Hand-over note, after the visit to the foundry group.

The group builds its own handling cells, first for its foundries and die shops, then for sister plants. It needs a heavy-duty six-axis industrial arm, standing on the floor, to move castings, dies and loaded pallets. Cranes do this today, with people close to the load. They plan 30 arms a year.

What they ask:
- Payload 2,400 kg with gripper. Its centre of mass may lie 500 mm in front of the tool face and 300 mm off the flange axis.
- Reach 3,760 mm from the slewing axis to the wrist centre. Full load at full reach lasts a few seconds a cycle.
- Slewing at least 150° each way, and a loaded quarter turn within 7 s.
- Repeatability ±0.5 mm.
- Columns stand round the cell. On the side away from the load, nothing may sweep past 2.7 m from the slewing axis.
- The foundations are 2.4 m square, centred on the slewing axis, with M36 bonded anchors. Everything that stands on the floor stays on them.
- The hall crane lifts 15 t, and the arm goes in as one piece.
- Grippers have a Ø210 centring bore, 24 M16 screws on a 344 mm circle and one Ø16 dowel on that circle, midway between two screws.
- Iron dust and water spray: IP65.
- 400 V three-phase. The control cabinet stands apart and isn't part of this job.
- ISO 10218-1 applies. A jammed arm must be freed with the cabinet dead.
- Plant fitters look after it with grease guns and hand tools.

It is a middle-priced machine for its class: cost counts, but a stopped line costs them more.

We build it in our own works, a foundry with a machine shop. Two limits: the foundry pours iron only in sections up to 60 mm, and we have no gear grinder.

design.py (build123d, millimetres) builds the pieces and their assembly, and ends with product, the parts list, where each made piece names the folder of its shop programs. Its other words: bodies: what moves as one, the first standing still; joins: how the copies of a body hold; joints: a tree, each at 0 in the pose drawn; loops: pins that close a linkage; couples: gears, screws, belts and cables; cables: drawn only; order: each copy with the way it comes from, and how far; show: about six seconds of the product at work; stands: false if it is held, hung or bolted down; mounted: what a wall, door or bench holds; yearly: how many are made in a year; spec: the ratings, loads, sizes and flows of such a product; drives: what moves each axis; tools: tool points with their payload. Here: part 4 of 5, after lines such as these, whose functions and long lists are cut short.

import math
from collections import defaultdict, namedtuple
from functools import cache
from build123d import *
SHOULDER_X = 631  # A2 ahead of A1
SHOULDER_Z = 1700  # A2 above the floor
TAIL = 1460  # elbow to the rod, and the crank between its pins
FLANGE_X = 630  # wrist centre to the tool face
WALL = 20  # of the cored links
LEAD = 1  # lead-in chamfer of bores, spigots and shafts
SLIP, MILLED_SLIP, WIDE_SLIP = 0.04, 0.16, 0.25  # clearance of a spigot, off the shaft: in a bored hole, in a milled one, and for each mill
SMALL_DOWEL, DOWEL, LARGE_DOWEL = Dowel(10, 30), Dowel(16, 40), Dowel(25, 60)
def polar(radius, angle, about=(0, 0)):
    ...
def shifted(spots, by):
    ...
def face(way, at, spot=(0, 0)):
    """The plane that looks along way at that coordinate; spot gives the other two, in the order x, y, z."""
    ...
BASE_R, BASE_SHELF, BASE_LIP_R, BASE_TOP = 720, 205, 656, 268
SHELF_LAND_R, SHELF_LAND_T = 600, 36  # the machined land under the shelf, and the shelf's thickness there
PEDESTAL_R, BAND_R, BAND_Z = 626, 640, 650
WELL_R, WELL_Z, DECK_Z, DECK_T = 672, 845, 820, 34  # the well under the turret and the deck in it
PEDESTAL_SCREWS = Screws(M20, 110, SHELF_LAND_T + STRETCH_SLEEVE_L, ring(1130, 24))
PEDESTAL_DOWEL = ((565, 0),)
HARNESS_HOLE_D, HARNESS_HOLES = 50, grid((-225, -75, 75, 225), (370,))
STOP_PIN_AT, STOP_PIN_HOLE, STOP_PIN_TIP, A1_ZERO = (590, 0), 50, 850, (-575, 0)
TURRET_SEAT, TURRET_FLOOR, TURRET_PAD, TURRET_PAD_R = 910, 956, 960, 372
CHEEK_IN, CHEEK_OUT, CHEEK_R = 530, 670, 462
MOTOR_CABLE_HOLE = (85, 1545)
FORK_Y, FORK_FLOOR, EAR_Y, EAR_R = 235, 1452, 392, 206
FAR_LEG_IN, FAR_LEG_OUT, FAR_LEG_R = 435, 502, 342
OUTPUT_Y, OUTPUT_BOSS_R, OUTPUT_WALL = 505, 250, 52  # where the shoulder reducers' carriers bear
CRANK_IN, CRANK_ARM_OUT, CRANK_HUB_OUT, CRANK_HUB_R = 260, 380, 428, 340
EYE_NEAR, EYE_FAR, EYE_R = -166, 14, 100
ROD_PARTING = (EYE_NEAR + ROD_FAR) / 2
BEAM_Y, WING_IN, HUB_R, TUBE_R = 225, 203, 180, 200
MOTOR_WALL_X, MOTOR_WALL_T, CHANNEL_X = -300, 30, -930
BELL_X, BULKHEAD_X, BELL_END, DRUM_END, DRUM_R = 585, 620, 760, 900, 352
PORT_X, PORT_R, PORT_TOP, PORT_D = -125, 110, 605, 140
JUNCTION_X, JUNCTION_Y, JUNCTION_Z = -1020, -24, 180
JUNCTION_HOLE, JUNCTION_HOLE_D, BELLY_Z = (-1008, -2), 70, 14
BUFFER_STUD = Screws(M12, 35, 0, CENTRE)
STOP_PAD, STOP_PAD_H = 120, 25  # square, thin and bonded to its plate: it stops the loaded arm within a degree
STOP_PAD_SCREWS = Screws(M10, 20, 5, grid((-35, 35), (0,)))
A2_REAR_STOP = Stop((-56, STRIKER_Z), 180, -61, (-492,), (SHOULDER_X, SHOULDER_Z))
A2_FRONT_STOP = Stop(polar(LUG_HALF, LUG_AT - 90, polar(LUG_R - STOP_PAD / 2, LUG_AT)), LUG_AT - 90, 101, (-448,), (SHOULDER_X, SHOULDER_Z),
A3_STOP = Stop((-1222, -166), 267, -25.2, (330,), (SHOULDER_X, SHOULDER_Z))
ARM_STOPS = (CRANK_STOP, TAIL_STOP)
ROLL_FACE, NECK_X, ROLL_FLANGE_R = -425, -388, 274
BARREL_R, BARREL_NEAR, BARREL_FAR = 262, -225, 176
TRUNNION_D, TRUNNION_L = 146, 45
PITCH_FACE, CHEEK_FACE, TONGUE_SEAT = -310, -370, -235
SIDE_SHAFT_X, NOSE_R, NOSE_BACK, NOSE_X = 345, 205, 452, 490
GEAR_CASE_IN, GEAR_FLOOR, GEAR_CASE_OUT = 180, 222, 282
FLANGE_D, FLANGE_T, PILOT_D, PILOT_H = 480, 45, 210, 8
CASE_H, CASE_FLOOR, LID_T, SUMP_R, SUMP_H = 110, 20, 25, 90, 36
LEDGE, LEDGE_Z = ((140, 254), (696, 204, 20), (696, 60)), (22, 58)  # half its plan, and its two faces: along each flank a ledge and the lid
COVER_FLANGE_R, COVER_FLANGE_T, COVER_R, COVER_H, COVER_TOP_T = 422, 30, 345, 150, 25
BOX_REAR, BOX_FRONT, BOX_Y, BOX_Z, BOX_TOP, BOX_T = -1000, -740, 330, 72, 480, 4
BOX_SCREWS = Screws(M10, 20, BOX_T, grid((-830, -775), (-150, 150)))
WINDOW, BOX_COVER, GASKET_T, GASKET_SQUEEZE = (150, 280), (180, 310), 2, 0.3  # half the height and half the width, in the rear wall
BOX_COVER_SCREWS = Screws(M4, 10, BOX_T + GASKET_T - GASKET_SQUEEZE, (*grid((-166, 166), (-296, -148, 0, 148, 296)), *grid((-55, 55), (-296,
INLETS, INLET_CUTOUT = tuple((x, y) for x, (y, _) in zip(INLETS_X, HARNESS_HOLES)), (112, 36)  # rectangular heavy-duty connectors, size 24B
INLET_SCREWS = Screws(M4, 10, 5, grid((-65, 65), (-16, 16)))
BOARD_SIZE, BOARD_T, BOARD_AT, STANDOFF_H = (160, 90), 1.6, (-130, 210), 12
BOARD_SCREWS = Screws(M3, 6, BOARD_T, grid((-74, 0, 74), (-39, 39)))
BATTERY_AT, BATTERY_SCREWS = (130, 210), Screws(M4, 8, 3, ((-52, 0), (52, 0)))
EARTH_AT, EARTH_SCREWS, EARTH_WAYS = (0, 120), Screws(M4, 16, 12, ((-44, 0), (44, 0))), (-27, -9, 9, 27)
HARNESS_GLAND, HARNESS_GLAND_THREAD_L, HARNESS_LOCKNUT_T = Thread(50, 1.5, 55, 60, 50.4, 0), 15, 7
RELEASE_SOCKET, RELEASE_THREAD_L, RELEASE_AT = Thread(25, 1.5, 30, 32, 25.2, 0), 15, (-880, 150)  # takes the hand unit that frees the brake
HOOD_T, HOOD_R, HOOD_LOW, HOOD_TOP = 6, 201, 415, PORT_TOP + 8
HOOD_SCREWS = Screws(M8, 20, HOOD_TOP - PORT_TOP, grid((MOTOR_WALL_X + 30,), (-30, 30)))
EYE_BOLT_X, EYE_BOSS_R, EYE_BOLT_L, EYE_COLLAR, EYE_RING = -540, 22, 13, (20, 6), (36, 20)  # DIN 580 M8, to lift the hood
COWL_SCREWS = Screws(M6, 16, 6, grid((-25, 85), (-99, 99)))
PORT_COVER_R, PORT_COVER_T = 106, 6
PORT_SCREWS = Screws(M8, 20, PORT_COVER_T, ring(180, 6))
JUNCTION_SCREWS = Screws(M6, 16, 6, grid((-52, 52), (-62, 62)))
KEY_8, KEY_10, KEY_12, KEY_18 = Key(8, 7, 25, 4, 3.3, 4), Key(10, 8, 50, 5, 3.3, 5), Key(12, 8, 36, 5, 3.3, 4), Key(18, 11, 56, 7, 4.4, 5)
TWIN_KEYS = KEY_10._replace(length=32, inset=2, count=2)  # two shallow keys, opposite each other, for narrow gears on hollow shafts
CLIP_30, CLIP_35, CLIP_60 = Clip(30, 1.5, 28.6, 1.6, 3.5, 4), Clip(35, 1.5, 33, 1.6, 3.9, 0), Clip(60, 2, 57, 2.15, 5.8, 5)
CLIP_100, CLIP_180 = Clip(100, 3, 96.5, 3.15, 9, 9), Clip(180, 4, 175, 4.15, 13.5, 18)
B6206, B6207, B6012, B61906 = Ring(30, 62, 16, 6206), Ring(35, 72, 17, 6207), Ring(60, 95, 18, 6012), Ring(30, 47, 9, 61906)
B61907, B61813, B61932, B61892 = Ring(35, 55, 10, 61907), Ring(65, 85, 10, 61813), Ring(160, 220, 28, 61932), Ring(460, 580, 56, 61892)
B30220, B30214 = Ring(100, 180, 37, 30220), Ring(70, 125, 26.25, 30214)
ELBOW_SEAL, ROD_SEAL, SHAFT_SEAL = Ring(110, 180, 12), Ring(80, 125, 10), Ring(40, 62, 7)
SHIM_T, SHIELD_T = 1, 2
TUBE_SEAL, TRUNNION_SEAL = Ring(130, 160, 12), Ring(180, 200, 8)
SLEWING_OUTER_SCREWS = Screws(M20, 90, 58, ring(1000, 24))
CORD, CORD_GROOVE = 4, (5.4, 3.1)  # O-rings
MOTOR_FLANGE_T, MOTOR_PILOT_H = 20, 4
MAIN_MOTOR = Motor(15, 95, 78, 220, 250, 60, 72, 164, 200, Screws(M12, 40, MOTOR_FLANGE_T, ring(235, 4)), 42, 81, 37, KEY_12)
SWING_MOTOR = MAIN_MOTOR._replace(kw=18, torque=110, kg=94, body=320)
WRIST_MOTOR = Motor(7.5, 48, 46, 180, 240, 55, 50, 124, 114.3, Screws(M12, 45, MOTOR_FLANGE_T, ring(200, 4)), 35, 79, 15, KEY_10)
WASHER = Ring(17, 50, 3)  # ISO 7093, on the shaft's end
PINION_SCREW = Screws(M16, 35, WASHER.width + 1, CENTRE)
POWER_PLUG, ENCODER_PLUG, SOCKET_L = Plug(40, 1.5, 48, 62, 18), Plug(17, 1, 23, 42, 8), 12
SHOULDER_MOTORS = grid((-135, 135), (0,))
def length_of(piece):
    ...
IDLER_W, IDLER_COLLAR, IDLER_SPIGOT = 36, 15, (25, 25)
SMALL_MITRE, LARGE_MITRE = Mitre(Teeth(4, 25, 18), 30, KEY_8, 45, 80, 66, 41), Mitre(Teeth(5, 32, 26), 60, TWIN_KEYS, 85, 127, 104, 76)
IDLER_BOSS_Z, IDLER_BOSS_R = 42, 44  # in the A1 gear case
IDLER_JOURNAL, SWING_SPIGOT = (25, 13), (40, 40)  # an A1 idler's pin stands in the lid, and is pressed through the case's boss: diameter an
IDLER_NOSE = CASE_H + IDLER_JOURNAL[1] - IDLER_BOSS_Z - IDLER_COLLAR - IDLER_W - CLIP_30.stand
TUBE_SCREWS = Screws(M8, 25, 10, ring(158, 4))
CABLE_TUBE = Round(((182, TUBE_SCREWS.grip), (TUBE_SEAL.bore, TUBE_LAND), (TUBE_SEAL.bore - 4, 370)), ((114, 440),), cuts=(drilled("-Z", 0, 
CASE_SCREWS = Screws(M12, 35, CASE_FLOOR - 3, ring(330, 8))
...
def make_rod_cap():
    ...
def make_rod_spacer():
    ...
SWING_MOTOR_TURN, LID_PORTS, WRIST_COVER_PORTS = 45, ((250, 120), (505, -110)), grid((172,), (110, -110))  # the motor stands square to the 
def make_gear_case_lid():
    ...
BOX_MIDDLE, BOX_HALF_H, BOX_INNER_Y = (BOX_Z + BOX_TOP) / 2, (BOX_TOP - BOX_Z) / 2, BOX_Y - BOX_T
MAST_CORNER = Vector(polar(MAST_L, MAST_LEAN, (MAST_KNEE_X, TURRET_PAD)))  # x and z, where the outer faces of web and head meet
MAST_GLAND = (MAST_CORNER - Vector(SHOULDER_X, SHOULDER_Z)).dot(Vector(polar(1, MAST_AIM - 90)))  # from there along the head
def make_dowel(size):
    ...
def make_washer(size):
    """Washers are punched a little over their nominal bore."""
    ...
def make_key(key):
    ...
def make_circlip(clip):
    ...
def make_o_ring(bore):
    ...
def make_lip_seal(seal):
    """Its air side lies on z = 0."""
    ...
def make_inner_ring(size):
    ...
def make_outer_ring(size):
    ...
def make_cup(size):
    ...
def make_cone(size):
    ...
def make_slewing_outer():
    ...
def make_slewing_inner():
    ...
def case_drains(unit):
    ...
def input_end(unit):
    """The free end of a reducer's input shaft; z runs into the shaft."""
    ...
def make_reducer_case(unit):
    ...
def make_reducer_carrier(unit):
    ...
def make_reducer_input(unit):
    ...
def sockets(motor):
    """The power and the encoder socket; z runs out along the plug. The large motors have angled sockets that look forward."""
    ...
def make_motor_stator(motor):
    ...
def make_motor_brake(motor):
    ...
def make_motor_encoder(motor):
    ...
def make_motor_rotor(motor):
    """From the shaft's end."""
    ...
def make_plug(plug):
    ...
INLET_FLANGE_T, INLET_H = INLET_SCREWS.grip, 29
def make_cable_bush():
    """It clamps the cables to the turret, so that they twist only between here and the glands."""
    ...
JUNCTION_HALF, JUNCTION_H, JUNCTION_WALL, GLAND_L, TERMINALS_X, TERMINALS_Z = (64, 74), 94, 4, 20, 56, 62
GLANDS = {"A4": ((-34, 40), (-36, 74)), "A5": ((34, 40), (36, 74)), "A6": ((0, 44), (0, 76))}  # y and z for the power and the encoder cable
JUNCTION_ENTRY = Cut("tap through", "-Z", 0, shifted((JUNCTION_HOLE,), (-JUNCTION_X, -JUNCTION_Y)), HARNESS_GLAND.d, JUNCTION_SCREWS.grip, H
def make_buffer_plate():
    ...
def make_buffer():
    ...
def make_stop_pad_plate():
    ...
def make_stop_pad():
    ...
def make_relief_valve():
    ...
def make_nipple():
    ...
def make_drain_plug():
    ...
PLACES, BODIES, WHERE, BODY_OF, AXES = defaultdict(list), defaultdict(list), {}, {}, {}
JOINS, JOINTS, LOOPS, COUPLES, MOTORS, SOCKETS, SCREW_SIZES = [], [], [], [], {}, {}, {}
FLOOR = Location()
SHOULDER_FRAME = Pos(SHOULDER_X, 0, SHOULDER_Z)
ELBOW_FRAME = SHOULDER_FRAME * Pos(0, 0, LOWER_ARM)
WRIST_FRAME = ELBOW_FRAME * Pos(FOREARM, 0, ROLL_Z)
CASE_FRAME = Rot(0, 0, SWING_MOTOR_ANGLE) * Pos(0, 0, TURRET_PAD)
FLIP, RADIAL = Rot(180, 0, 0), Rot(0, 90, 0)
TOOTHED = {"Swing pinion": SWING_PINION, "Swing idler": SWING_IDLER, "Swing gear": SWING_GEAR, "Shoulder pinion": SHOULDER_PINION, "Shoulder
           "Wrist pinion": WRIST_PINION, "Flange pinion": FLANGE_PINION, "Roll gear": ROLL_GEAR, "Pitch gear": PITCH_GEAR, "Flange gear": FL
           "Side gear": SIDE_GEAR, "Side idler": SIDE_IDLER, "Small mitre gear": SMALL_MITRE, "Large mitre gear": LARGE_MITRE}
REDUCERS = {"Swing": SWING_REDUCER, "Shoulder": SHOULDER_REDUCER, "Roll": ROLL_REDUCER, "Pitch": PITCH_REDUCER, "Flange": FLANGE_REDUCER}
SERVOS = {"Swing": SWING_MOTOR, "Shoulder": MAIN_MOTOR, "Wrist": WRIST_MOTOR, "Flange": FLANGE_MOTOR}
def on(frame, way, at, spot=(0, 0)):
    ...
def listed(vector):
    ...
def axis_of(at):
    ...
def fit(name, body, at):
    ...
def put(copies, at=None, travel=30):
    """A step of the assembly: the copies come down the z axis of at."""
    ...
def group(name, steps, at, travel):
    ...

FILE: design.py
def added(name, host, at, travel, join=None, way=FLOOR):
    """Fits a piece to the host's body."""
    copy = fit(name, BODY_OF[host], at)
    if join:
        JOINS.append([copy, host, join])
    return copy, put([copy], at * way, travel)


def screwed(host, frame, way, at, screws, about=(0, 0), sink=0):
    """The screws of one joint, with their heads on that face."""
    name = f"Screw M{screws.thread.d}x{screws.length}"
    SCREW_SIZES[name] = screws.thread, screws.length
    return put([fit(name, BODY_OF[host], on(frame, way, at, spot)) for spot in shifted(screws.spots, about)], on(frame, way, at), screws.length + sink + 3)


def dowels(host, frame, way, at, spots, size=DOWEL):
    copies = [fit(f"Dowel {size.d}x{size.length}", BODY_OF[host], on(frame, way, at, spot) * Pos(0, 0, -size.length / 2)) for spot in spots]
    JOINS.extend([copy, host, "press"] for copy in copies)
    return put(copies, on(frame, way, at), size.length / 2 + 3)


def bearing(size, at, housing, journal):
    """Its back lies on z = 0 of at, from above which it goes in."""
    outer, inner = fit(f"Bearing {size.number} outer ring", BODY_OF[housing], at), fit(f"Bearing {size.number} inner ring", BODY_OF[journal], at)
    JOINS.extend([[outer, housing, "press"], [inner, journal, "press"]])
    return [outer, inner]


def seal(size, mouth, housing, lip_out=False):
    """Flush with the mouth of its bore."""
    at, way = (mouth * Pos(0, 0, -size.width), Location()) if lip_out else (mouth * FLIP, FLIP)
    return added(f"Lip seal {size.bore}x{size.outside}", housing, at, size.width + 3, "press", way)[1]


def o_ring(bore, host, at):
    return added(f"O-ring {bore}", host, at * Pos(0, 0, -CORD_GROOVE[1] / 2), 8)[1]


def buffers(host, frame, stops):
    return [put([fit(name, BODY_OF[host], frame * at.location) for name in ("Buffer plate", "Buffer")], frame * at.location, BUFFER_STUD.length + 3) for stop in stops for at in buffer_seats(stop)]


def in_ports(host, frame, planes, names=("Grease nipple", "Drain plug")):
    return [added(name, host, frame * plane.location, 12)[1] for name, plane in zip(names, planes)]


def grommet(hole, host, at):
    """In the middle of a wall, from the side that z of at looks to."""
    return added(f"Grommet {hole}", host, at, GROMMET_L, "press")[1]


def hinge(name, carrier, moves, at, **more):
    AXES[moves] = name, axis_of(at)
    JOINTS.append({"name": name, "type": "hinge", "on": carrier, "moves": moves, "at": listed(at.position), "axis": listed(axis_of(at)), **more})


def teeth_of(copy):
    return TOOTHED[copy.rsplit("-", 1)[0]].teeth.count


def meshed(at, name, mate):
    """Turns at about its z, by half a tooth at most, until the teeth of that gear lie in the gaps of its mate."""
    def toward(own, other):
        seen = Plane(own.inverse() * other)
        way = seen.z_dir if "mitre" in name else seen.origin
        return math.degrees(math.atan2(way.Y, way.X))

    count, sense = teeth_of(name), round(axis_of(at).dot(axis_of(WHERE[mate]))) or 1
    return at * Rot(0, 0, ((sense * toward(WHERE[mate], at) * teeth_of(mate) + toward(at, WHERE[mate]) * count) % 360 - 180) / count)


def geared(follower, leader):
    """The controller moves the axes, so each gear follows its mate on the output's side."""
    (joint, axis), (drive, drive_axis) = AXES[BODY_OF[follower]], AXES[BODY_OF[leader]]
    sense = round(axis.dot(drive_axis)) or round(axis.dot(axis_of(WHERE[follower])) * drive_axis.dot(axis_of(WHERE[leader])))
    COUPLES.append({"follows": joint, "drive": drive, "ratio": -sense * teeth_of(leader) / teeth_of(follower), "between": [follower, leader]})


def keyed(spindle, at, key, radius):
    return [added(f"Key {key.width}x{key.length}", spindle, at * Rot(0, 0, 180 * k) * Pos(radius - key.shaft_depth, 0, key.inset), key.shaft_depth + 2, way=RADIAL)[1] for k in range(key.count)]


def clipped(spindle, end, clip, nose=0):
    return added(f"Circlip {clip.d}", spindle, end * Pos(0, 0, nose + clip.stand - clip.t), nose + clip.stand + 3, "snap", FLIP)[1]


def hub(name, spindle, end, clip, key=None):
    """Keys (none on a spline), gear and circlip on a shaft's end, whose z runs into the shaft."""
    wheel = TOOTHED[name]
    dish, long = (wheel.dish, wheel.back - wheel.dish) if "mitre" in name else (0, length_of(wheel))
    copy = fit(name, BODY_OF[spindle], end * Pos(0, 0, clip.stand - dish))
    keys = keyed(spindle, end * Pos(0, 0, clip.stand), key, clip.d / 2) if key else []
    return copy, [*keys, put([copy], end * FLIP, long + clip.stand + 3), clipped(spindle, end, clip)]


def far_end(at, piece):
    return at * Pos(0, 0, length_of(piece)) * FLIP


def reducer(kind, axis, at, case_body, output_body, end=None):
    """Case, carrier and input shaft with their O-rings. The input turns with whichever side carries its motor."""
    unit, end = REDUCERS[kind], end or at * input_end(REDUCERS[kind])
    case, carrier = fit(f"{kind} reducer case", case_body, at), fit(f"{kind} reducer carrier", output_body, at)
    spindle, from_output = fit(f"{kind} reducer input", f"{axis} input", end), unit.input_end > 0
    hinge(f"{axis} input", output_body if from_output else case_body, f"{axis} input", end)
    sense = round(axis_of(end).dot(AXES[output_body][1]))
    COUPLES.append({"follows": f"{axis} input", "drive": axis, "ratio": sense * (unit.ratio - from_output), "between": [spindle, carrier], "unit": True})
    return case, carrier, spindle, [put([case, carrier, spindle]), o_ring(unit.rings[0], carrier, at), o_ring(unit.rings[1], case, on(at, "-Z", -unit.flange[2]))]


def servo(kind, name, carrier, at, end):
    """A motor with its flange at at and its shaft's end at end, with its key and plugs."""
    motor = SERVOS[kind]
    stator, brake, encoder = (fit(f"{kind} motor {part}", carrier, at) for part in ("stator", "brake", "encoder"))
    rotor = fit(f"{kind} motor rotor", name, end)
    hinge(name, carrier, name, end)
    MOTORS[name] = stator, rotor
    steps = [put([stator, brake, encoder, rotor]), *keyed(rotor, end, motor.key, motor.shaft / 2)]
    plugs = [added(f"{word} plug", stator, at * socket, SOCKET_L + 3) for word, socket in zip(("Power", "Encoder"), sockets(motor))]
    SOCKETS[name] = [WHERE[copy] * Pos(0, 0, plug.length) for (copy, _), plug in zip(plugs, (POWER_PLUG, ENCODER_PLUG))]
    return rotor, steps, [screwed(stator, at, "+Z", MOTOR_FLANGE_T, motor.screws), *(step for _, step in plugs)]


def pinion_motor(kind, name, at, mate):
    """A motor on the turret; its pinion goes on at the bench."""
    motor, pinion_name = SERVOS[kind], f"{kind} pinion"
    end = meshed(at * Pos(0, 0, -motor.shaft_l), pinion_name, mate)
    rotor, steps, after = servo(kind, name, "turret", at, end)
    seat_at = end * Pos(0, 0, motor.shaft_l - motor.shoulder - length_of(TOOTHED[pinion_name]))
    pinion, step = added(pinion_name, rotor, seat_at, 50, way=FLIP)
    geared(pinion, mate)
    steps += [step, added("Pinion washer", rotor, seat_at * FLIP, 5)[1], screwed(rotor, seat_at, "-Z", -WASHER.width, PINION_SCREW),
              o_ring(motor.pilot + CORD, MOTORS[name][0], at * FLIP)]
    return [*group(name, steps, at, 115), *after]


def idler_on_pin(kind, name, housing, boss, mate):
    """A pressed pin on the face boss, and on it an idler with its two bearings."""
    pin_name, nose, (_, depth) = ("Swing idler pin", IDLER_NOSE, SWING_SPIGOT) if kind == "Swing idler" else ("Idler pin", 0, IDLER_SPIGOT)
    end = boss * Pos(0, 0, IDLER_COLLAR + IDLER_W + CLIP_30.stand + nose) * FLIP
    pin, press = added(pin_name, housing, end, depth + 3, "press", FLIP)
    at = meshed(boss * Pos(0, 0, IDLER_COLLAR), kind, mate)
    wheel = fit(kind, name, at)
    hinge(name, BODY_OF[housing], name, at)
    seats = (on(at, "-Z", B6206.width), on(at, "+Z", IDLER_W - B6206.width))
    steps = [put([wheel]), *(put(bearing(B6206, seat_at, wheel, pin), seat_at, 20) for seat_at in seats)]
    return wheel, [press, *group(name, steps, at, IDLER_W + nose + 8), clipped(pin, end, CLIP_30, nose)]


def gland_holder(name, body, at, mouth, t):
    """A piece of sheet with a harness gland at mouth, as it is built at the bench."""
    holder = fit(name, body, at)
    return [put([holder]), added("Harness gland", holder, mouth, HARNESS_GLAND_THREAD_L + 3)[1], added("Harness locknut", holder, on(mouth, "-Z", -t), HARNESS_GLAND_THREAD_L)[1]]


def leaning(spot, angle):
    """A place (x, z) on the turret's middle plane, whose own z points that many degrees above the level."""
    (x, z), (out_x, out_z) = spot, polar(1, angle)
    return Plane((x, 0, z), x_dir=(out_z, 0, -out_x), z_dir=(out_x, 0, out_z)).location


MAST_FRAME, MAST_MOUTH = leaning((MAST_KNEE_X, TURRET_PAD), MAST_LEAN + 90), leaning(polar(MAST_GLAND, MAST_AIM + 90, (MAST_CORNER.X, MAST_CORNER.Y)), MAST_AIM)
ARM_MOUTHS = [SHOULDER_FRAME * plane.offset(PORT_COVER_T).location for plane in HARNESS_PORTS]

def swing_axis():
    """A1: base, pedestal, reducer, slewing ring, turret, and the gear case with its motor."""
    base = fit("Base", "base", FLOOR)
    hinge("A1", "base", "turret", FLOOR, range=[-165, 165])
    pedestal, lower = added("Pedestal", base, FLOOR, 70)
    output, deck = Pos(0, 0, TURRET_SEAT), Pos(0, 0, DECK_Z)
    case, carrier, spindle, unit = reducer("Swing", "A1", output, "base", "turret")
    turret = fit("Turret", "turret", FLOOR)
    unit += [added("Drain plug", case, on(output, cut.way, cut.at, cut.spots[0]), 12)[1] for cut in case_drains(SWING_REDUCER)]
    pin_at, pad_at = on(FLOOR, "-Z", TURRET_FLOOR + STOP_PIN_SCREWS.grip, STOP_PIN_AT), buffer_seats(A2_FRONT_STOP)[0].location
    plate = fit("Stop pad plate", "turret", pad_at)
    steps = [put([base]), dowels(base, FLOOR, "+Z", BASE_SHELF, PEDESTAL_DOWEL), lower,
             put([fit("Stretch sleeve", "base", on(FLOOR, "-Z", BASE_SHELF - SHELF_LAND_T, spot)) for spot in PEDESTAL_SCREWS.spots], FLIP, 10),
             screwed(base, FLOOR, "-Z", BASE_SHELF - PEDESTAL_SCREWS.grip, PEDESTAL_SCREWS),
             *(grommet(HARNESS_HOLE_D, pedestal, on(FLOOR, "-X", -math.sqrt((PEDESTAL_R - WALL + 5) ** 2 - y ** 2), (y, z))) for y, z in HARNESS_HOLES),
             *group("A1 reducer", unit, output, 200), screwed(case, output, "+Z", -SWING_REDUCER.flange[1], SWING_REDUCER.case_screws),
             put([fit("Slewing ring outer race", "base", deck), fit("Slewing ring inner race", "turret", deck)], deck, 100),
             screwed(pedestal, deck, "+Z", SLEWING_OUTER_SCREWS.grip, SLEWING_OUTER_SCREWS),
             put([turret], FLOOR, 210), *(screwed(turret, FLOOR, "+Z", TURRET_SEAT + screws.grip, screws, sink=top - TURRET_SEAT - screws.grip) for top, screws in TURRET_SCREWS),
             *(added("Grease nipple", turret, on(FLOOR, "+Z", TURRET_FLOOR, spot), 12)[1] for spot in SLEWING_NIPPLES),
             added("Stop pin", turret, pin_at, length_of(STOP_PIN), way=FLIP)[1], screwed(turret, pin_at, "-Z", 0, STOP_PIN_SCREWS),
             *buffers(turret, FLOOR, (A2_REAR_STOP, A3_STOP)), put([plate, added("Stop pad", plate, pad_at, 10, "glue")[0]], pad_at, 10),
             screwed(turret, pad_at, "+Z", STOP_PAD_SCREWS.grip, STOP_PAD_SCREWS, sink=STOP_PAD_H),
             *(grommet(HARNESS_HOLE_D, turret, on(FLOOR, way, y, MOTOR_CABLE_HOLE)) for way, y in (("-Y", WALL - CHEEK_OUT - 2), ("+Y", CHEEK_OUT - WALL + 2)))]
    housing, lower = added("Gear case", turret, CASE_FRAME, 110)
    wheel, on_input = hub("Swing gear", spindle, WHERE[spindle], CLIP_180)
    steps += [dowels(turret, CASE_FRAME, "+Z", 0, CASE_DOWELS), lower, screwed(turret, CASE_FRAME, "+Z", CASE_SCREWS.grip, CASE_SCREWS),
              added("Drain plug", housing, on(CASE_FRAME, "-Z", -SUMP_H, SWING_MOTOR_AT[0]), 12)[1],
              added(f"Lip seal {TUBE_SEAL.bore}x{TUBE_SEAL.outside}", spindle, on(WHERE[spindle], "-Z", TUBE_SEAL.width), TUBE_SEAL.width + 3, "press")[1], *on_input]  # its lip looks up, to the grease
    for k, spot in enumerate(IDLERS_AT):
        mate, (wheel, more) = wheel, idler_on_pin("Swing idler", f"A1 idler {k + 1}", housing, on(CASE_FRAME, "+Z", IDLER_BOSS_Z, spot), wheel)
        geared(wheel, mate)
        steps += more
    lid_at = CASE_FRAME * Pos(0, 0, CASE_H)
    lid, lower = added("Gear case lid", housing, lid_at, 20)
    tube_at = on(lid_at, "-Z", LID_T + TUBE_SCREWS.grip)
    tube, tubing = added("Cable tube", lid, tube_at, length_of(CABLE_TUBE), way=FLIP)
    return [*steps, dowels(housing, lid_at, "+Z", 0, LID_DOWELS, SMALL_DOWEL), lower, screwed(lid, lid_at, "+Z", LID_T, LID_SCREWS),
            *(added(name, lid, on(lid_at, "+Z", LID_T, spot), 8)[1] for name, spot in zip(("Grease nipple", "Relief valve"), LID_PORTS)),
            tubing, screwed(lid, tube_at, "-Z", 0, TUBE_SCREWS), added("Cable bush", tube, Pos(tube_at.position) * Pos(0, 0, -BUSH_L - LEAD), BUSH_L + 5, "press")[1],
            *pinion_motor("Swing", "A1 motor", on(lid_at, "+Z", LID_T, SWING_MOTOR_AT[0]) * Rot(0, 0, SWING_MOTOR_TURN), wheel),
            *group("mast", gland_holder("Harness mast", "turret", MAST_FRAME, MAST_MOUTH, MAST_T), FLOOR, 160), screwed(turret, FLOOR, "+Z", TURRET_PAD + MAST_T, MAST_SCREWS)]


def shoulder_drive(axis, body, way):
    """Reducer, summing gear, cover and two motors on the near (-1) or far (1) cheek."""
    outward = Plane(SHOULDER_FRAME.position, x_dir=(-way, 0, 0), z_dir=(0, way, 0)).location
    at, cover_at, unit = outward * Pos(0, 0, OUTPUT_Y) * FLIP, outward * Pos(0, 0, COVER_SEAT), SHOULDER_REDUCER
    case, carrier, spindle, steps = reducer("Shoulder", axis, at, "turret", body)
    wheel, on_input = hub("Shoulder gear", spindle, WHERE[spindle], CLIP_60, KEY_18)
    cover, closing = added("Shoulder cover", case, cover_at * Rot(0, 0, 90 + 90 * way), 130)
    steps = [*group(f"{axis} reducer", [*steps, dowels(carrier, at, "+Z", 0, unit.dowels, LARGE_DOWEL)], outward, 210),
             *(screwed(carrier, at, "-Z", -screws.grip, screws) for screws in unit.carrier_screws), *on_input, closing,
             screwed(cover, cover_at, "+Z", COVER_FLANGE_T, unit.case_screws), *in_ports(cover, WHERE[cover], COVER_PORTS[::-way])]
    for k, spot in enumerate(SHOULDER_MOTORS[::-way]):
        steps += pinion_motor("Shoulder", f"{axis} motor {k + 1}", on(cover_at, "+Z", COVER_H, spot), wheel)
    return steps


def shoulder_axes():
    """A2 and A3: lower arm and crank go in as one, then their drives and the counterweight."""
    pivot = on(SHOULDER_FRAME, "+Y", 0)
    hinge("A2", "turret", "lower arm", pivot, range=[-60, 100], after={"A3": 20})
    hinge("A3", "turret", "crank", pivot, range=[-25, 130], after={"A2": 56})  # there the rod's eye is just above the skirt; at -35 its pin would lie inside the collar
    arm, crank = fit("Lower arm", "lower arm", SHOULDER_FRAME), fit("Crank", "crank", SHOULDER_FRAME)
    journal = on(SHOULDER_FRAME, "+Y", FAR_LEG_OUT - B61892.width)
    links = [put([arm]), *buffers(arm, SHOULDER_FRAME, ARM_STOPS), {"put": [crank], "path": [[0, FAR_LEG_IN - OUTPUT_Y - 10, 0], [0, 0, -800]]}, put(bearing(B61892, journal, arm, crank), journal, 65)]
    for k, mouth in enumerate(ARM_MOUTHS):
        links += [*group(f"gland plate {k + 1}", gland_holder("Gland plate", "lower arm", mouth * Pos(0, 0, -PORT_COVER_T), mouth, PORT_COVER_T), mouth, 20),
                  screwed(arm, mouth, "+Z", 0, GLAND_PLATE_SCREWS)]
    weight, hanging = added("Counterweight", crank, SHOULDER_FRAME, 35, way=face("-Y", 0).location)
    return [{"group": "links", "steps": links}, {"put": ["@links"], "path": [[200, 0, 260], [0, 0, 700]]},  # from above, and then back under the stop block
            *shoulder_drive("A2", "lower arm", -1), *shoulder_drive("A3", "crank", 1),
            dowels(crank, SHOULDER_FRAME, "-Y", CRANK_IN, WEIGHT_DOWELS, LARGE_DOWEL), hanging, screwed(weight, SHOULDER_FRAME, "+Y", CRANK_IN + WEIGHT_SCREWS.grip, WEIGHT_SCREWS)]


def taper_pair(size, lip, housing, journals, mouths, depth):
    """A taper roller bearing and a lip seal in each mouth of a bore. The lip looks outward: it lets spent grease out, and no water in."""
    return [step for mouth, journal in zip(mouths, journals)
            for step in (put(bearing(size, mouth * Pos(0, 0, -depth), housing, journal), mouth, depth + 3), seal(lip, mouth, housing, lip_out=True))]


def rod_end(rod, fork, frame):
    """The spacer and bearings in one of the rod's eyes; then pin, cap and screws through its fork."""
    spot = ROD_PIN_AT[0]
    pin, pinning = added("Rod pin", fork, on(frame, "+Y", ROD_PIN_NECK - ROD_PIN_HEAD[1], spot), length_of(ROD_PIN), way=FLIP)
    capping = added("Rod cap", fork, on(frame, "-Y", ROD_CAP_FACE, spot), length_of(ROD_CAP), way=FLIP)[1]
    eye = taper_pair(B30214, ROD_SEAL, rod, (pin, pin), (on(frame, "-Y", EYE_NEAR, spot), on(frame, "+Y", EYE_FAR, spot)), ROD_SEAT_DEPTH)
    eye.insert(2, added("Rod spacer", pin, on(frame, "+Y", ROD_SPACER_Y, spot), EYE_FAR - EYE_NEAR)[1])
    return eye, [pinning, capping, *(screwed(fork, frame, "+Y", ROD_CAP_FACE, screws, spot) for screws in (ROD_CAP_SCREWS, ROD_PIN_SCREW))]


def parallelogram():
    """Rod, upper arm and their four pins."""
    rod, arm = fit("Rod", "rod", SHOULDER_FRAME * Pos(-TAIL, 0, 0)), fit("Upper arm", "upper arm", ELBOW_FRAME)
    hinge("elbow", "lower arm", "upper arm", on(ELBOW_FRAME, "+Y", 0))
    hinge("rod", "crank", "rod", on(WHERE[rod], "+Y", ROD_PARTING))
    LOOPS.append({"between": ["rod", "upper arm"], "at": listed(on(ELBOW_FRAME, "+Y", ROD_PARTING, ROD_PIN_AT[0]).position), "axis": [0, 1, 0]})
    (low_eye, low_pin), (high_eye, high_pin) = rod_end(rod, "Counterweight-1", SHOULDER_FRAME), rod_end(rod, arm, ELBOW_FRAME)
    ears = [on(ELBOW_FRAME, "-Y", -EAR_Y), on(ELBOW_FRAME, "+Y", EAR_Y)]
    pins = [added("Elbow pin", "Lower arm-1", ear * FLIP, length_of(ELBOW_PIN), way=FLIP) for ear in ears]
    mouths = [ear * Pos(0, 0, BEAM_Y - EAR_Y) for ear in ears]
    shields = [added("Grease shield", arm, mouth * Pos(0, 0, -ELBOW_SEAT_DEPTH - SHIELD_T), ELBOW_SEAT_DEPTH + 5)[1] for mouth in mouths]
    eyes = taper_pair(B30220, ELBOW_SEAL, arm, [pin for pin, _ in pins], mouths, ELBOW_SEAT_DEPTH)
    steps = [*group("rod", [put([rod]), *low_eye, *high_eye, *in_ports(rod, WHERE[rod], ROD_PORTS, ["Grease nipple"] * 2)], FLOOR, 350), *low_pin,
             *group("upper arm", [put([arm]), *shields, *eyes], FLOOR, 420)]
    for ear, (pin, pinning) in zip(ears, pins):
        steps += [added("Elbow shim", pin, ear * Pos(0, 0, -ELBOW_PIN_SCREWS.grip), 20)[1], pinning, screwed(pin, ear, "+Z", 0, ELBOW_PIN_SCREWS), added("Grease nipple", pin, ear, 12)[1]]
    return [*steps, *high_pin]


def wrist_drive(axis, shaft_name, sleeve_name, pinion_name, kind, mate):
    """The steps before the wrist goes on, and those after. A drive shaft goes in from the front, its coupling from behind; the set screw looks at the port.
    The motor comes last, so that the shaft can be turned by hand while its pinion finds the mesh."""
    name, (y, z), piece, arm = f"{axis} motor", SHAFT_SPOTS[axis], drive_shaft(axis), "Upper arm-1"
    front = Plane((PINION_X[axis] + piece.outside[0][1], y, z), x_dir=(0, y, z - PORT_TOP), z_dir=(-1, 0, 0))
    end = meshed(ELBOW_FRAME * front.location, pinion_name, mate)
    spindle, rear = fit(shaft_name, name, end), far_end(end, piece)
    seat_at = end * Pos(0, 0, piece.outside[0][1] + piece.outside[1][1]) * FLIP
    pinion, on_shaft = hub(pinion_name, spindle, end, CLIP_30, KEY_8)
    sleeve, sliding = added("Coupling", spindle, rear * Pos(0, 0, COUPLING_SEAT) * FLIP, 250)
    rotor, motor, after = servo(kind, name, "upper arm", on(ELBOW_FRAME, "-X", MOTOR_WALL_X, (y, z)), rear * FLIP * Pos(0, 0, SHAFT_REAR_X - MOTOR_WALL_X - WRIST_MOTOR.shaft_l))
    geared(pinion, mate)
    lip = added(f"Lip seal {SHAFT_SEAL.bore}x{SHAFT_SEAL.outside}", arm, seat_at * Pos(0, 0, -SHAFT_SEAL.width - 3), 200, "press")[1]
    nose_at, nose = on(ELBOW_FRAME, "+X", BEARING_X, (y, z)), shaft_sleeve(axis)
    holder, holding = added(sleeve_name, arm, nose_at, 180)
    bench = [put([spindle]), *keyed(spindle, rear, KEY_10, WRIST_MOTOR.shaft / 2), lip, put(bearing(B6207, seat_at, arm, spindle), seat_at, 200),
             added(f"Circlip {CLIP_35.d}", spindle, seat_at * Pos(0, 0, B6207.width), 180, "snap")[1], holding]
    if nose.inside[1:]:
        bench.append(put(bearing(B61907, nose_at * Pos(0, 0, length_of(nose) - B61907.width), holder, spindle), nose_at, 60))
    set_at = on(WHERE[sleeve], "-X", -WRIST_MOTOR.shaft / 2 - SET_SCREW_L + SLIP / 2, COUPLING.cuts[0].spots[0])
    return ([*group(f"{axis} drive shaft", [*bench, *on_shaft], seat_at, length_of(piece)), screwed(arm, nose_at, "+Z", SLEEVE_SPIGOT + SLEEVE_SCREWS.grip, SLEEVE_SCREWS),
             sliding, added("Set screw", spindle, set_at, 15)[1]],
            [{"group": name, "steps": motor}, *({"put": copies, "path": [[-back, 0, 0], [0, 0, 450]]} for copies, back in (([f"@{name}"], 100), (after[0]["put"], 410))), *after[1:]])


def in_cartridge(kind, housing, at, size, journal):
    """A cartridge with its flange at at. Its shaft goes in from behind, through the rear bearing and then the front one."""
    sleeve, piece = fit(kind, BODY_OF[housing], at), PITCH_CARTRIDGE if size == B6012 else SIDE_CARTRIDGE
    seats = (on(at, "-Z", size.width), on(at, "+Z", length_of(piece) - size.width))
    return [put([sleeve]), *(put(bearing(size, seat_at, sleeve, journal), seat_at, size.width + 3) for seat_at in seats), put([journal], at * FLIP, length_of(piece) + 60)]


def side_shaft(name, housing, x, mate, mate_name):
    """A short shaft across the wrist, with a mitre gear inside and a spur gear under the cover."""
    end = meshed(on(WRIST_FRAME, "+Y", SMALL_MITRE.dish - CLIP_30.stand, (x, 0)), mate_name, mate)
    spindle, at = fit("Side shaft", name, end), on(WRIST_FRAME, "-Y", SIDE_CARTRIDGE_BACK, (x, 0))
    hinge(name, BODY_OF[housing], name, end)
    (mitre, inside), (wheel, outside) = hub("Small mitre gear", spindle, end, CLIP_30, KEY_8), hub("Side gear", spindle, far_end(end, SIDE_SHAFT), CLIP_30, KEY_8)
    bench = [*in_cartridge("Side cartridge", housing, at, B6206, spindle), *inside]
    return mitre, wheel, [*group(name, bench, at * FLIP, 200), screwed(housing, at, "-Z", 0, SIDE_CARTRIDGE_SCREWS), *outside]


def through_barrel(steps, forward):
    """Gear and circlip come in through the barrel's open side, and then back onto their shaft."""
    return [{"put": step["put"], "path": [[forward, 0, 0], [0, -2 * BARREL_R, 0]]} for step in steps]


def past_barrel(step):
    """The long screws come from above and below, beside the wrist's neck, and then go back into their holes."""
    half = len(step["put"]) // 2
    return [{"put": copies, "path": [[step["travel"], 0, 0], [0, 0, way * (DRUM_R + 20)]]} for copies, way in ((step["put"][:half], 1), (step["put"][half:], -1))]


def guard_ring(case, at):
    """Its halves come from above and below."""
    halves = [added("Guard ring", case, at * Rot(0, 0, turn), DRUM_R, way=face("+Y", 0).location)[1] for turn in (0, 180)]
    return [*halves, put([fit("Countersunk screw", BODY_OF[case], on(at, "+Z", GUARD_T, spot)) for spot in GUARD_SCREWS.spots], at, GUARD_SCREWS.length + 3)]

def wrist_axes():
    """A4, A5 and A6: the drum, three drive shafts, and the wrist from its body to the tool flange."""
    arm, drum_at, forward = "Upper arm-1", on(ELBOW_FRAME, "+X", BELL_END, ROLL_AXIS[0]), on(WRIST_FRAME, "+X", 0)
    roll_at, pitch_at, flange_at = on(WRIST_FRAME, "+X", ROLL_FACE), on(WRIST_FRAME, "-Y", PITCH_FACE), on(WRIST_FRAME, "+X", FLANGE_X - FLANGE_T)
    hinge("A4", "upper arm", "wrist", roll_at, range=[-360, 360])
    hinge("A5", "wrist", "yoke", on(WRIST_FRAME, "+Y", 0), range=[-120, 120])
    hinge("A6", "yoke", "flange", flange_at, range=[-360, 360])
    body, yoke = fit("Wrist body", "wrist", WRIST_FRAME), fit("Yoke", "yoke", WRIST_FRAME)

    tube_at, shaft_at = (on(WRIST_FRAME, "-X", clip.stand - mitre.dish) for clip, mitre in ((CLIP_60, LARGE_MITRE), (CLIP_30, SMALL_MITRE)))
    tube, spindle = fit("Pitch tube", "pitch tube", tube_at), fit("Flange shaft", "flange shaft", shaft_at)
    hinge("pitch tube", "wrist", "pitch tube", tube_at)
    hinge("flange shaft", "wrist", "flange shaft", shaft_at)
    (large, large_steps), (pitch_gear, pitch_steps) = hub("Large mitre gear", tube, tube_at, CLIP_60, TWIN_KEYS), hub("Pitch gear", tube, far_end(tube_at, PITCH_TUBE), CLIP_60, TWIN_KEYS)
    (small, small_steps), (flange_gear, flange_steps) = hub("Small mitre gear", spindle, shaft_at, CLIP_30, KEY_8), hub("Flange gear", spindle, far_end(shaft_at, FLANGE_SHAFT), CLIP_30, KEY_8)
    sleeve_at, seats = on(WRIST_FRAME, "+X", -PITCH_CARTRIDGE_BACK), [on(end, "-Z", B61906.width) for end in (tube_at, far_end(tube_at, PITCH_TUBE))]
    shafts = [*in_cartridge("Pitch cartridge", body, sleeve_at, B6012, tube), *(put(bearing(B61906, at, tube, spindle), at, 12) for at in seats),
              put([spindle], shaft_at, length_of(FLANGE_SHAFT)), *large_steps[:-2], *small_steps[:-2]]
    roll_case, roll_carrier, roll_input, roll_unit = reducer("Roll", "A4", roll_at, "upper arm", "wrist")
    roll_gear, roll_steps = hub("Roll gear", roll_input, WHERE[roll_input], CLIP_100)
    tube_seat = on(WHERE[roll_input], "-Z", B61813.width)
    bench = [put([body]), *group("wrist shafts", shafts, tube_at, 400), screwed(body, sleeve_at, "-Z", 0, PITCH_CARTRIDGE_SCREWS),
             *through_barrel(large_steps[-2:], 100), *through_barrel(small_steps[-2:], 50), *group("A4 reducer", roll_unit, tube_at, 420),
             screwed(body, roll_at, "-Z", -ROLL_REDUCER.carrier_screws[0].grip, ROLL_REDUCER.carrier_screws[0]),
             put(bearing(B61813, tube_seat, roll_input, tube), tube_seat, 120), *roll_steps, *pitch_steps, *flange_steps]
    drives = (wrist_drive("A4", "Roll drive shaft", "Roll shaft sleeve", "Wrist pinion", "Wrist", roll_gear),
              wrist_drive("A5", "Pitch drive shaft", "Pitch shaft sleeve", "Wrist pinion", "Wrist", pitch_gear),
              wrist_drive("A6", "Flange drive shaft", "Bearing cap", "Flange pinion", "Flange", flange_gear))
    steps = [*(step for before, _ in drives for step in before), added("Drum", arm, drum_at, 30)[1], screwed(arm, drum_at, "+Z", DRUM_SCREWS.grip, DRUM_SCREWS),
             *group("wrist", bench, forward, 290),
             *past_barrel(screwed(arm, roll_at, "+Z", -ROLL_REDUCER.flange[1] - ROLL_REDUCER.case_sink, ROLL_REDUCER.case_screws, sink=ROLL_REDUCER.case_sink)),
             *guard_ring(roll_case, on(roll_at, "+Z", -ROLL_REDUCER.flange[1])), *(step for _, after in drives for step in after), *in_ports(arm, ELBOW_FRAME, BELL_PORTS), *in_ports(body, WRIST_FRAME, (NECK_PORT, BARREL_PORT))]

    case, carrier, pitch_input, unit = reducer("Pitch", "A5", pitch_at, "wrist", "yoke", meshed(pitch_at * input_end(PITCH_REDUCER), "Large mitre gear", large))
    mitre, on_input = hub("Large mitre gear", pitch_input, WHERE[pitch_input], CLIP_60, TWIN_KEYS)
    geared(large, mitre)
    trunnion, cheek = on(WRIST_FRAME, "+Y", GEAR_CASE_IN + 10), fit("Wrist cheek", "yoke", WRIST_FRAME)
    journal, gluing = added("Trunnion sleeve", body, on(WRIST_FRAME, "+Y", GEAR_FLOOR - TRUNNION_L), TRUNNION_L + 5, "glue")
    steps += [*group("A5 reducer", [*unit, *on_input], pitch_at, 180), screwed(body, pitch_at, "+Z", -PITCH_REDUCER.flange[1] - PITCH_REDUCER.case_sink, PITCH_REDUCER.case_screws),
              gluing, *group("yoke", [put([yoke]), seal(TRUNNION_SEAL, trunnion * FLIP * Pos(0, 0, 10), yoke), dowels(yoke, WRIST_FRAME, "-Y", TONGUE_SEAT, TONGUE_DOWELS)], trunnion, 500),
              put(bearing(B61932, on(WRIST_FRAME, "+Y", GEAR_FLOOR - B61932.width), yoke, journal), trunnion, 40), put([cheek], pitch_at, 80),
              *in_ports(yoke, WRIST_FRAME, NOSE_PORTS, ["Drain plug"] * 2),
              *(screwed(cheek, WRIST_FRAME, "-Y", PITCH_FACE - screws.grip, screws) for screws in PITCH_REDUCER.carrier_screws),
              *(screwed(cheek, WRIST_FRAME, "-Y", TONGUE_SEAT - screws.grip, screws) for _, screws in TONGUE_ROWS)]

    first_mitre, first_gear, first = side_shaft("first side shaft", body, 0, small, "Small mitre gear")
    wheel, middle = idler_on_pin("Side idler", "side idler", yoke, on(WRIST_FRAME, "+Y", GEAR_FLOOR, SIDE_IDLER_AT[0]), first_gear)
    second_mitre, second_gear, second = side_shaft("second side shaft", yoke, SIDE_SHAFT_X, wheel, "Side gear")
    case, carrier, flange_input, unit = reducer("Flange", "A6", flange_at, "yoke", "flange", meshed(flange_at * input_end(FLANGE_REDUCER), "Small mitre gear", second_mitre))
    mitre, on_input = hub("Small mitre gear", flange_input, WHERE[flange_input], CLIP_30, KEY_8)
    for follower, leader in ((second_mitre, mitre), (wheel, second_gear), (first_gear, wheel), (small, first_mitre)):
        geared(follower, leader)
    cover_at = on(WRIST_FRAME, "+Y", GEAR_CASE_OUT)
    return [*steps, *first, *second, *middle, added("Wrist cover", yoke, cover_at, 20)[1], screwed(yoke, cover_at, "+Z", WRIST_COVER_T, WRIST_COVER_SCREWS),
            *(added(name, yoke, on(cover_at, "+Z", WRIST_COVER_T, spot), 12)[1] for name, spot in zip(("Grease nipple", "Drain plug"), WRIST_COVER_PORTS)),
            *group("A6 reducer", [*unit, *on_input], flange_at, 130),
            screwed(yoke, flange_at, "+Z", -FLANGE_REDUCER.flange[1] - FLANGE_REDUCER.case_sink, FLANGE_REDUCER.case_screws), added("Tool flange", carrier, flange_at, 20)[1],
            *(screwed(carrier, flange_at, "+Z", screws.grip, screws) for screws in FLANGE_REDUCER.carrier_screws)]


JUNCTION_FRAME = ELBOW_FRAME * Pos(JUNCTION_X, JUNCTION_Y, JUNCTION_Z)
BOX_FRAME = Plane((BOX_FRONT, 0, BOX_MIDDLE), x_dir=(0, 0, 1), z_dir=(-1, 0, 0)).location
BACK_FRAME = Plane((BOX_REAR, 0, BOX_MIDDLE), x_dir=(0, 0, 1), z_dir=(1, 0, 0)).location


def in_box(spot, rise=0):
    """A place (y, z) on the inside of the box's front wall, with x along y."""
    return on(FLOOR, "-X", BOX_FRONT - BOX_T - rise, spot)


def by_window(step, rise):
    """What sits above or below the window in the box's back comes in through it, and then moves to its place."""
    return {"put": step["put"], "path": [listed(Vector(*step["from"]) * (step["travel"] + 30)), [0, 0, rise], [BOX_REAR - BOX_FRONT, 0, 0]]}


def covers_and_electrics():
    arm, port_at = "Upper arm-1", on(ELBOW_FRAME, "+Z", PORT_TOP, (PORT_X, 0))
    junction = [fit(f"Junction box {part}", "upper arm", JUNCTION_FRAME) for part in ("body", "terminals", "lid")]
    box = fit("Connector box", "base", BOX_FRAME)
    back, welding = added("Box back", box, BACK_FRAME, 270, "weld", FLIP)
    board_at, entry_at, eye_at = in_box(BOARD_AT, STANDOFF_H), on(JUNCTION_FRAME, "-Z", 0, JUNCTION_ENTRY.spots[0]), on(ELBOW_FRAME, "+Z", HOOD_TOP, (EYE_BOLT_X, 0))
    hood = [put([fit("Motor hood", "upper arm", ELBOW_FRAME)]), added("Eye bolt", arm, eye_at, 20)[1]]
    steps = [*(step for host, at in ((arm, port_at), ("Pedestal-1", hand_hole().location)) for step in (added("Port cover", host, at, 10)[1], screwed(host, at, "+Z", PORT_COVER_T, PORT_SCREWS))),
             *group("junction box", [put(junction), added("Harness gland", arm, entry_at, 15)[1]], FLOOR, 60), screwed(arm, JUNCTION_FRAME, "+Z", JUNCTION_SCREWS.grip, JUNCTION_SCREWS),
             grommet(JUNCTION_HOLE_D, arm, on(ELBOW_FRAME, "-Z", BELLY_Z, JUNCTION_HOLE)), *group("hood", hood, FLOOR, 200), screwed(arm, ELBOW_FRAME, "+Z", HOOD_TOP, HOOD_SCREWS),
             added("Cable cowl", arm, JUNCTION_FRAME, 250)[1], screwed(arm, JUNCTION_FRAME, "+Z", COWL_SCREWS.grip, COWL_SCREWS),
             *group("box", [put([box]), welding], FLOOR, 20), by_window(screwed(box, FLOOR, "+Z", BOX_Z + BOX_T, BOX_SCREWS), 60),
             *(added(name, box, at, 20)[1] for spot in HARNESS_HOLES for name, at in (("Cable gland", on(FLOOR, "+X", BOX_FRONT, spot)), ("Gland locknut", in_box(spot)))),
             put([fit("Standoff", "base", in_box(spot)) for spot in shifted(BOARD_SCREWS.spots, BOARD_AT)], board_at, 10),
             added("Brake release board", box, board_at, 10)[1], screwed(box, board_at, "+Z", BOARD_T, BOARD_SCREWS),
             added("Encoder battery", box, in_box(BATTERY_AT), 10)[1], screwed(box, in_box(BATTERY_AT), "+Z", BATTERY_SCREWS.grip, BATTERY_SCREWS),
             by_window(added("Earth bar", box, in_box(EARTH_AT), 10)[1], 30), by_window(screwed(box, in_box(EARTH_AT), "+Z", EARTH_SCREWS.grip, EARTH_SCREWS), 30),
             added("Release socket", box, on(FLOOR, "+Z", BOX_TOP, RELEASE_AT), 20)[1], by_window(added("Socket locknut", box, on(FLOOR, "-Z", BOX_TOP - BOX_T, RELEASE_AT), 20)[1], -60)]
    for spot in INLETS:
        at = on(FLOOR, "+Z", BOX_TOP, spot)
        steps += [added("Base connector", box, at, 10)[1], screwed(box, at, "+Z", INLET_FLANGE_T, INLET_SCREWS), added("Base connector hood", box, at, 10)[1]]
    return [*steps, *(added(name, back, BACK_FRAME * Pos(0, 0, -out), 10, way=FLIP)[1] for name, out in (("Box gasket", GASKET_T), ("Box cover", BOX_COVER_SCREWS.grip))),
            screwed(back, BACK_FRAME, "-Z", -BOX_COVER_SCREWS.grip, BOX_COVER_SCREWS)]


ORDER = [*swing_axis(), *shoulder_axes(), *parallelogram(), *wrist_axes(), *covers_and_electrics()]


# ================================================================ cables
def way_along(corners, radius):
    """Points and directions along corners (body, x, y, z), with each corner rounded."""
    points, through = [Vector(*corner[1:]) for corner in corners], []
    legs = [(b - a).normalized() for a, b in zip(points, points[1:])]
    for (body, *_), point, before, after in zip(corners, points, legs[:1] + legs, legs + legs[-1:]):
        reach = radius * math.tan(math.radians(before.get_angle(after)) / 2)
        ends = ((point - before * reach, before), (point + after * reach, after)) if reach > 1 else ((point, after),)
        through += [[body, listed(end), listed(direction)] for end, direction in ends]
    return through


def beside(corners, offset):
    """The corners of a cable that keeps its place in a bundle."""
    points, offset, moved = [Vector(*corner[1:]) for corner in corners], Vector(offset), []
    legs = [(b - a).normalized() for a, b in zip(points, points[1:])]
    for (body, *_), point, before, after in zip(corners, points, legs[:1] + legs, legs + legs[-1:]):
        mitre = offset - before * (offset.dot(before + after) / before.dot(before + after))
        moved.append((body, *(point + mitre)))
        offset = mitre - after * mitre.dot(after)
    return moved


def cable(d, corners, finish="black rubber"):
    return {"d": d, "finish": finish, "through": way_along(corners, 3.2 * d)}


def riser(slot, x, y):
    """From one of the base's connectors, through its gland and the pedestal's wall, and up through A1."""
    (inlet_x, hole_y), (_, hole_z), top = INLETS[slot], HARNESS_HOLES[slot], TURRET_PAD + CASE_H + LID_T + TUBE_SCREWS.grip
    return [("base", inlet_x, hole_y, BOX_TOP - BOX_T), ("base", inlet_x, hole_y, hole_z), ("base", -400, hole_y, hole_z), ("base", x, y, hole_z),
            ("turret", x, y, top - length_of(CABLE_TUBE)), ("turret", x, y, top)]


def to_plug(name, kind, lead):
    """The last corner before a motor's power (0) or encoder (1) plug, and the plug."""
    at, body = SOCKETS[name][kind], BODY_OF[MOTORS[name][0]]
    return [(body, *(at * Pos(0, 0, lead)).position), (body, *at.position)]


POWER_D, ENCODER_D = POWER_PLUG.cable, ENCODER_PLUG.cable
POWER_SPOTS, ENCODER_SPOTS = ((-9.2, 0, 0), (9.2, 0, 0)), ((0, -12, 0), (0, 12, 0))


def shoulder_cables(axis, slot, way):
    """They rise in the near cheek's pocket, and along the far cheek's inner face."""
    (x, z), y, cables = MOTOR_CABLE_HOLE, way * CHEEK_IN - 50, []
    trunk = [*riser(slot, 0, way * TUBE_SPOT), ("turret", 0, way * TUBE_SPOT, 1190), ("turret", x, way * 380, 1160), ("turret", x, y, 1160), ("turret", x, y, z), ("turret", x, way * (CHEEK_OUT + 20), z)]
    for kind, (d, spots) in enumerate(((POWER_D, POWER_SPOTS), (ENCODER_D, ENCODER_SPOTS))):
        for k, spot in enumerate(spots):
            corners, name, run = beside(trunk, spot), f"{axis} motor {k + 1}", way * (COVER_SEAT + COVER_H + 58 - 24 * k - 20 * kind)
            (_, last_x, _, last_z), plug = corners[-1], SOCKETS[name][kind].position
            rise = [("turret", last_x, run, plug.Z)] * (kind == 0)
            cables.append(cable(d, [*corners, ("turret", last_x, run, last_z), *rise, *to_plug(name, kind, abs(plug.Y - run))]))
    return cables


def swing_cables():
    """Over the lid, down behind the near cheek, along the slot in the gear case's flank, and up beside the motor."""
    def by_case(u, v, z):
        return "turret", *(CASE_FRAME * Pos(u, v, z)).position

    trunk, cables = [*riser(1, -TUBE_SPOT, 0), ("turret", -TUBE_SPOT, 0, 1190), by_case(90, 335, 230)], []
    power, signal = (at.position for at in SOCKETS["A1 motor"])
    rises = ([("turret", power.X, power.Y, power.Z - 70)], [("turret", -450, -715, 1290), ("turret", signal.X - 10, -715, 1330), ("turret", signal.X, signal.Y, signal.Z - 70)])
    for d, spot, z, out, rise, plug in zip((POWER_D, ENCODER_D), POWER_SPOTS, (LEDGE_Z[1] + 12, LEDGE_Z[1] + 34), (716, 736), rises, (power, signal)):
        corners = beside(trunk, spot)
        cables.append(cable(d, [*corners, (*corners[-1][:3], TURRET_PAD + z), by_case(470, 218, z), by_case(out, 176, z), by_case(out, 176, 190), *rise, ("turret", *plug)]))
    return cables


def wrist_cables():
    """One harness from the mast through A2 and up inside the lower arm, in a loop to the tail, and from the junction box to the three motors.
    It flexes 80 degrees each way between the mast and the arm, where its length stays the same."""
    def along(body, mouth, *outs):
        return [(body, *(mouth * Pos(0, 0, out)).position) for out in outs]

    (x, y, z), (inlet, outlet) = (ELBOW_FRAME * Pos(*JUNCTION_HOLE, JUNCTION_Z)).position, ARM_MOUTHS
    rise, drop = along("turret", MAST_MOUTH, -120, GLAND_H + 30), along("lower arm", outlet, -210, 0, GLAND_H + 110)
    harness = [*riser(2, TUBE_SPOT, 0), ("turret", TUBE_SPOT, 0, rise[0][3]), *rise, ("turret", SHOULDER_X, -80, SHOULDER_Z),
               *along("lower arm", inlet, GLAND_H + 30, -150), *drop, ("lower arm", drop[-1][1], -125, 2170), ("lower arm", 110, -110, 2180), ("lower arm", -10, -110, 2285),
               ("lower arm", -110, -110, 2450), ("lower arm", -165, -105, 2640), ("upper arm", x, y, 3320), ("upper arm", x, y, z + TERMINALS_Z)]
    cables = [cable(HARNESS_D, harness)]
    for axis, spots in GLANDS.items():
        for kind, (d, spot) in enumerate(zip((POWER_D, ENCODER_D), spots)):
            gland = [("upper arm", *on(JUNCTION_FRAME, "+X", out, spot).position) for out in (TERMINALS_X, JUNCTION_HALF[0] + GLAND_L + 35)]
            cables.append(cable(d, [*gland, *to_plug(f"{axis} motor", kind, 35)]))
    return cables


def board_cables():
    """Brake feeds, brake pairs and the battery pair run between the board and each connector; the hand unit's lines come from its socket."""
    (y, z), x = BOARD_AT, BOX_FRONT - BOX_T - STANDOFF_H - BOARD_T
    cables = [cable(BRAKE_CABLE_D, [("base", x, y - 51 + 34 * k, z + 28), ("base", x - 40 - 10 * k, y - 51 + 34 * k, z + 28), ("base", inlet_x - 40, inlet_y, 330), ("base", inlet_x - 40, inlet_y, BOX_TOP - BOX_T)])
              for k, (inlet_x, inlet_y) in enumerate(INLETS)]
    socket_x, socket_y = RELEASE_AT
    cables.append(cable(BRAKE_CABLE_D, [("base", x, y - 28, z - 36), ("base", socket_x, y - 28, z - 36), ("base", socket_x, socket_y, 280), ("base", socket_x, socket_y, BOX_TOP - RELEASE_THREAD_L)]))
    return [*cables, cable(4, [("base", x, y + 58, z - 36), ("base", x - 45, y + 58, z - 36), ("base", x - 45, *BATTERY_AT), ("base", BOX_FRONT - BOX_T - 32, *BATTERY_AT)])]


def earth_wires():
    """From each connector's earth contact to the bar."""
    (y, z), x = EARTH_AT, BOX_FRONT - BOX_T - EARTH_SCREWS.grip
    return [cable(EARTH_WIRE_D, [("base", inlet_x - 50, inlet_y, BOX_TOP - BOX_T), ("base", inlet_x - 50, inlet_y, z), ("base", x - 50, y + way, z), ("base", x, y + way, z)], "green plastic")
            for way, (inlet_x, inlet_y) in zip(EARTH_WAYS, INLETS)]


if __name__ == "__main__":
    assembly = Compound(children=[
        *[at * make_reducer_case(SWING_REDUCER) for at in PLACES["Swing reducer case"]],  # Swing reducer case
        *[at * make_reducer_carrier(SWING_REDUCER) for at in PLACES["Swing reducer carrier"]],  # Swing reducer carrier
        *[at * make_reducer_input(SWING_REDUCER) for at in PLACES["Swing reducer input"]],  # Swing reducer input
        *[at * make_o_ring(340) for at in PLACES["O-ring 340"]],  # O-ring 340
        *[at * make_o_ring(660) for at in PLACES["O-ring 660"]],  # O-ring 660
        *[at * make_turret() for at in PLACES["Turret"]],  # Turret
        *[at * make_dowel(DOWEL) for at in PLACES["Dowel 16x40"]],  # Dowel 16x40
        *[at * make_dowel(SMALL_DOWEL) for at in PLACES["Dowel 10x30"]],  # Dowel 10x30
        *[at * make_stop_pin() for at in PLACES["Stop pin"]],  # Stop pin
        *[at * make_stretch_sleeve() for at in PLACES["Stretch sleeve"]],  # Stretch sleeve
        *[at * make_stop_pad_plate() for at in PLACES["Stop pad plate"]],  # Stop pad plate
        *[at * make_stop_pad() for at in PLACES["Stop pad"]],  # Stop pad
        *[at * make_slewing_outer() for at in PLACES["Slewing ring outer race"]],  # Slewing ring outer race
        *[at * make_slewing_inner() for at in PLACES["Slewing ring inner race"]],  # Slewing ring inner race
        *[at * make_gear_case() for at in PLACES["Gear case"]],  # Gear case
        *[at * make_swing_gear() for at in PLACES["Swing gear"]],  # Swing gear
        *[at * make_key(TWIN_KEYS) for at in PLACES["Key 10x32"]],  # Key 10x32
        *[at * make_circlip(CLIP_180) for at in PLACES["Circlip 180"]],  # Circlip 180
        *[at * make_drain_plug() for at in PLACES["Drain plug"]],  # Drain plug
        *[at * make_lip_seal(TUBE_SEAL) for at in PLACES["Lip seal 130x160"]],  # Lip seal 130x160
        *[at * make_idler_pin() for at in PLACES["Idler pin"]],  # Idler pin
        *[at * make_swing_idler_pin() for at in PLACES["Swing idler pin"]],  # Swing idler pin
        *[at * make_relief_valve() for at in PLACES["Relief valve"]],  # Relief valve
        *[at * make_swing_idler() for at in PLACES["Swing idler"]],  # Swing idler
        *[at * make_outer_ring(B6206) for at in PLACES["Bearing 6206 outer ring"]],  # Bearing 6206 outer ring
        *[at * make_inner_ring(B6206) for at in PLACES["Bearing 6206 inner ring"]],  # Bearing 6206 inner ring
        *[at * make_circlip(CLIP_30) for at in PLACES["Circlip 30"]],  # Circlip 30
        *[at * make_gear_case_lid() for at in PLACES["Gear case lid"]],  # Gear case lid
        *[at * make_cable_tube() for at in PLACES["Cable tube"]],  # Cable tube
        *[at * make_nipple() for at in PLACES["Grease nipple"]],  # Grease nipple
        *[at * make_cable_bush() for at in PLACES["Cable bush"]],  # Cable bush
        *[at * make_motor_stator(SWING_MOTOR) for at in PLACES["Swing motor stator"]],  # Swing motor stator
        *[at * make_motor_brake(SWING_MOTOR) for at in PLACES["Swing motor brake"]],  # Swing motor brake
        *[at * make_motor_encoder(SWING_MOTOR) for at in PLACES["Swing motor encoder"]],  # Swing motor encoder
        *[at * make_motor_rotor(SWING_MOTOR) for at in PLACES["Swing motor rotor"]],  # Swing motor rotor
        *[at * make_key(KEY_12) for at in PLACES["Key 12x36"]],  # Key 12x36
        *[at * make_plug(POWER_PLUG) for at in PLACES["Power plug"]],  # Power plug
        *[at * make_plug(ENCODER_PLUG) for at in PLACES["Encoder plug"]],  # Encoder plug
        *[at * make_swing_pinion() for at in PLACES["Swing pinion"]],  # Swing pinion
        *[at * make_washer(WASHER) for at in PLACES["Pinion washer"]],  # Pinion washer
        *[at * make_o_ring(204) for at in PLACES["O-ring 204"]],  # O-ring 204
        *[at * make_crank() for at in PLACES["Crank"]],  # Crank
        *[at * make_outer_ring(B61892) for at in PLACES["Bearing 61892 outer ring"]],  # Bearing 61892 outer ring
        *[at * make_inner_ring(B61892) for at in PLACES["Bearing 61892 inner ring"]],  # Bearing 61892 inner ring
        *[at * make_buffer_plate() for at in PLACES["Buffer plate"]],  # Buffer plate
        *[at * make_buffer() for at in PLACES["Buffer"]],  # Buffer
        *[at * make_counterweight() for at in PLACES["Counterweight"]],  # Counterweight
        *[at * make_reducer_case(SHOULDER_REDUCER) for at in PLACES["Shoulder reducer case"]],  # Shoulder reducer case
        *[at * make_reducer_carrier(SHOULDER_REDUCER) for at in PLACES["Shoulder reducer carrier"]],  # Shoulder reducer carrier
        *[at * make_reducer_input(SHOULDER_REDUCER) for at in PLACES["Shoulder reducer input"]],  # Shoulder reducer input
        *[at * make_o_ring(436) for at in PLACES["O-ring 436"]],  # O-ring 436
        *[at * make_o_ring(728) for at in PLACES["O-ring 728"]],  # O-ring 728
        *[at * make_shoulder_gear() for at in PLACES["Shoulder gear"]],  # Shoulder gear
        *[at * make_key(KEY_18) for at in PLACES["Key 18x56"]],  # Key 18x56
        *[at * make_circlip(CLIP_60) for at in PLACES["Circlip 60"]],  # Circlip 60
        *[at * make_shoulder_cover() for at in PLACES["Shoulder cover"]],  # Shoulder cover
        *[at * make_motor_stator(MAIN_MOTOR) for at in PLACES["Shoulder motor stator"]],  # Shoulder motor stator
        *[at * make_motor_brake(MAIN_MOTOR) for at in PLACES["Shoulder motor brake"]],  # Shoulder motor brake
        *[at * make_motor_encoder(MAIN_MOTOR) for at in PLACES["Shoulder motor encoder"]],  # Shoulder motor encoder
        *[at * make_motor_rotor(MAIN_MOTOR) for at in PLACES["Shoulder motor rotor"]],  # Shoulder motor rotor

        *[at * make_shoulder_pinion() for at in PLACES["Shoulder pinion"]],  # Shoulder pinion
        *[at * make_dowel(LARGE_DOWEL) for at in PLACES["Dowel 25x60"]],  # Dowel 25x60
        *[at * make_rod() for at in PLACES["Rod"]],  # Rod
        *[at * make_rod_pin() for at in PLACES["Rod pin"]],  # Rod pin
        *[at * make_rod_cap() for at in PLACES["Rod cap"]],  # Rod cap
        *[at * make_cup(B30214) for at in PLACES["Bearing 30214 outer ring"]],  # Bearing 30214 outer ring
        *[at * make_cone(B30214) for at in PLACES["Bearing 30214 inner ring"]],  # Bearing 30214 inner ring
        *[at * make_lip_seal(ROD_SEAL) for at in PLACES["Lip seal 80x125"]],  # Lip seal 80x125
        *[at * make_rod_spacer() for at in PLACES["Rod spacer"]],  # Rod spacer
        *[at * make_lower_arm() for at in PLACES["Lower arm"]],  # Lower arm
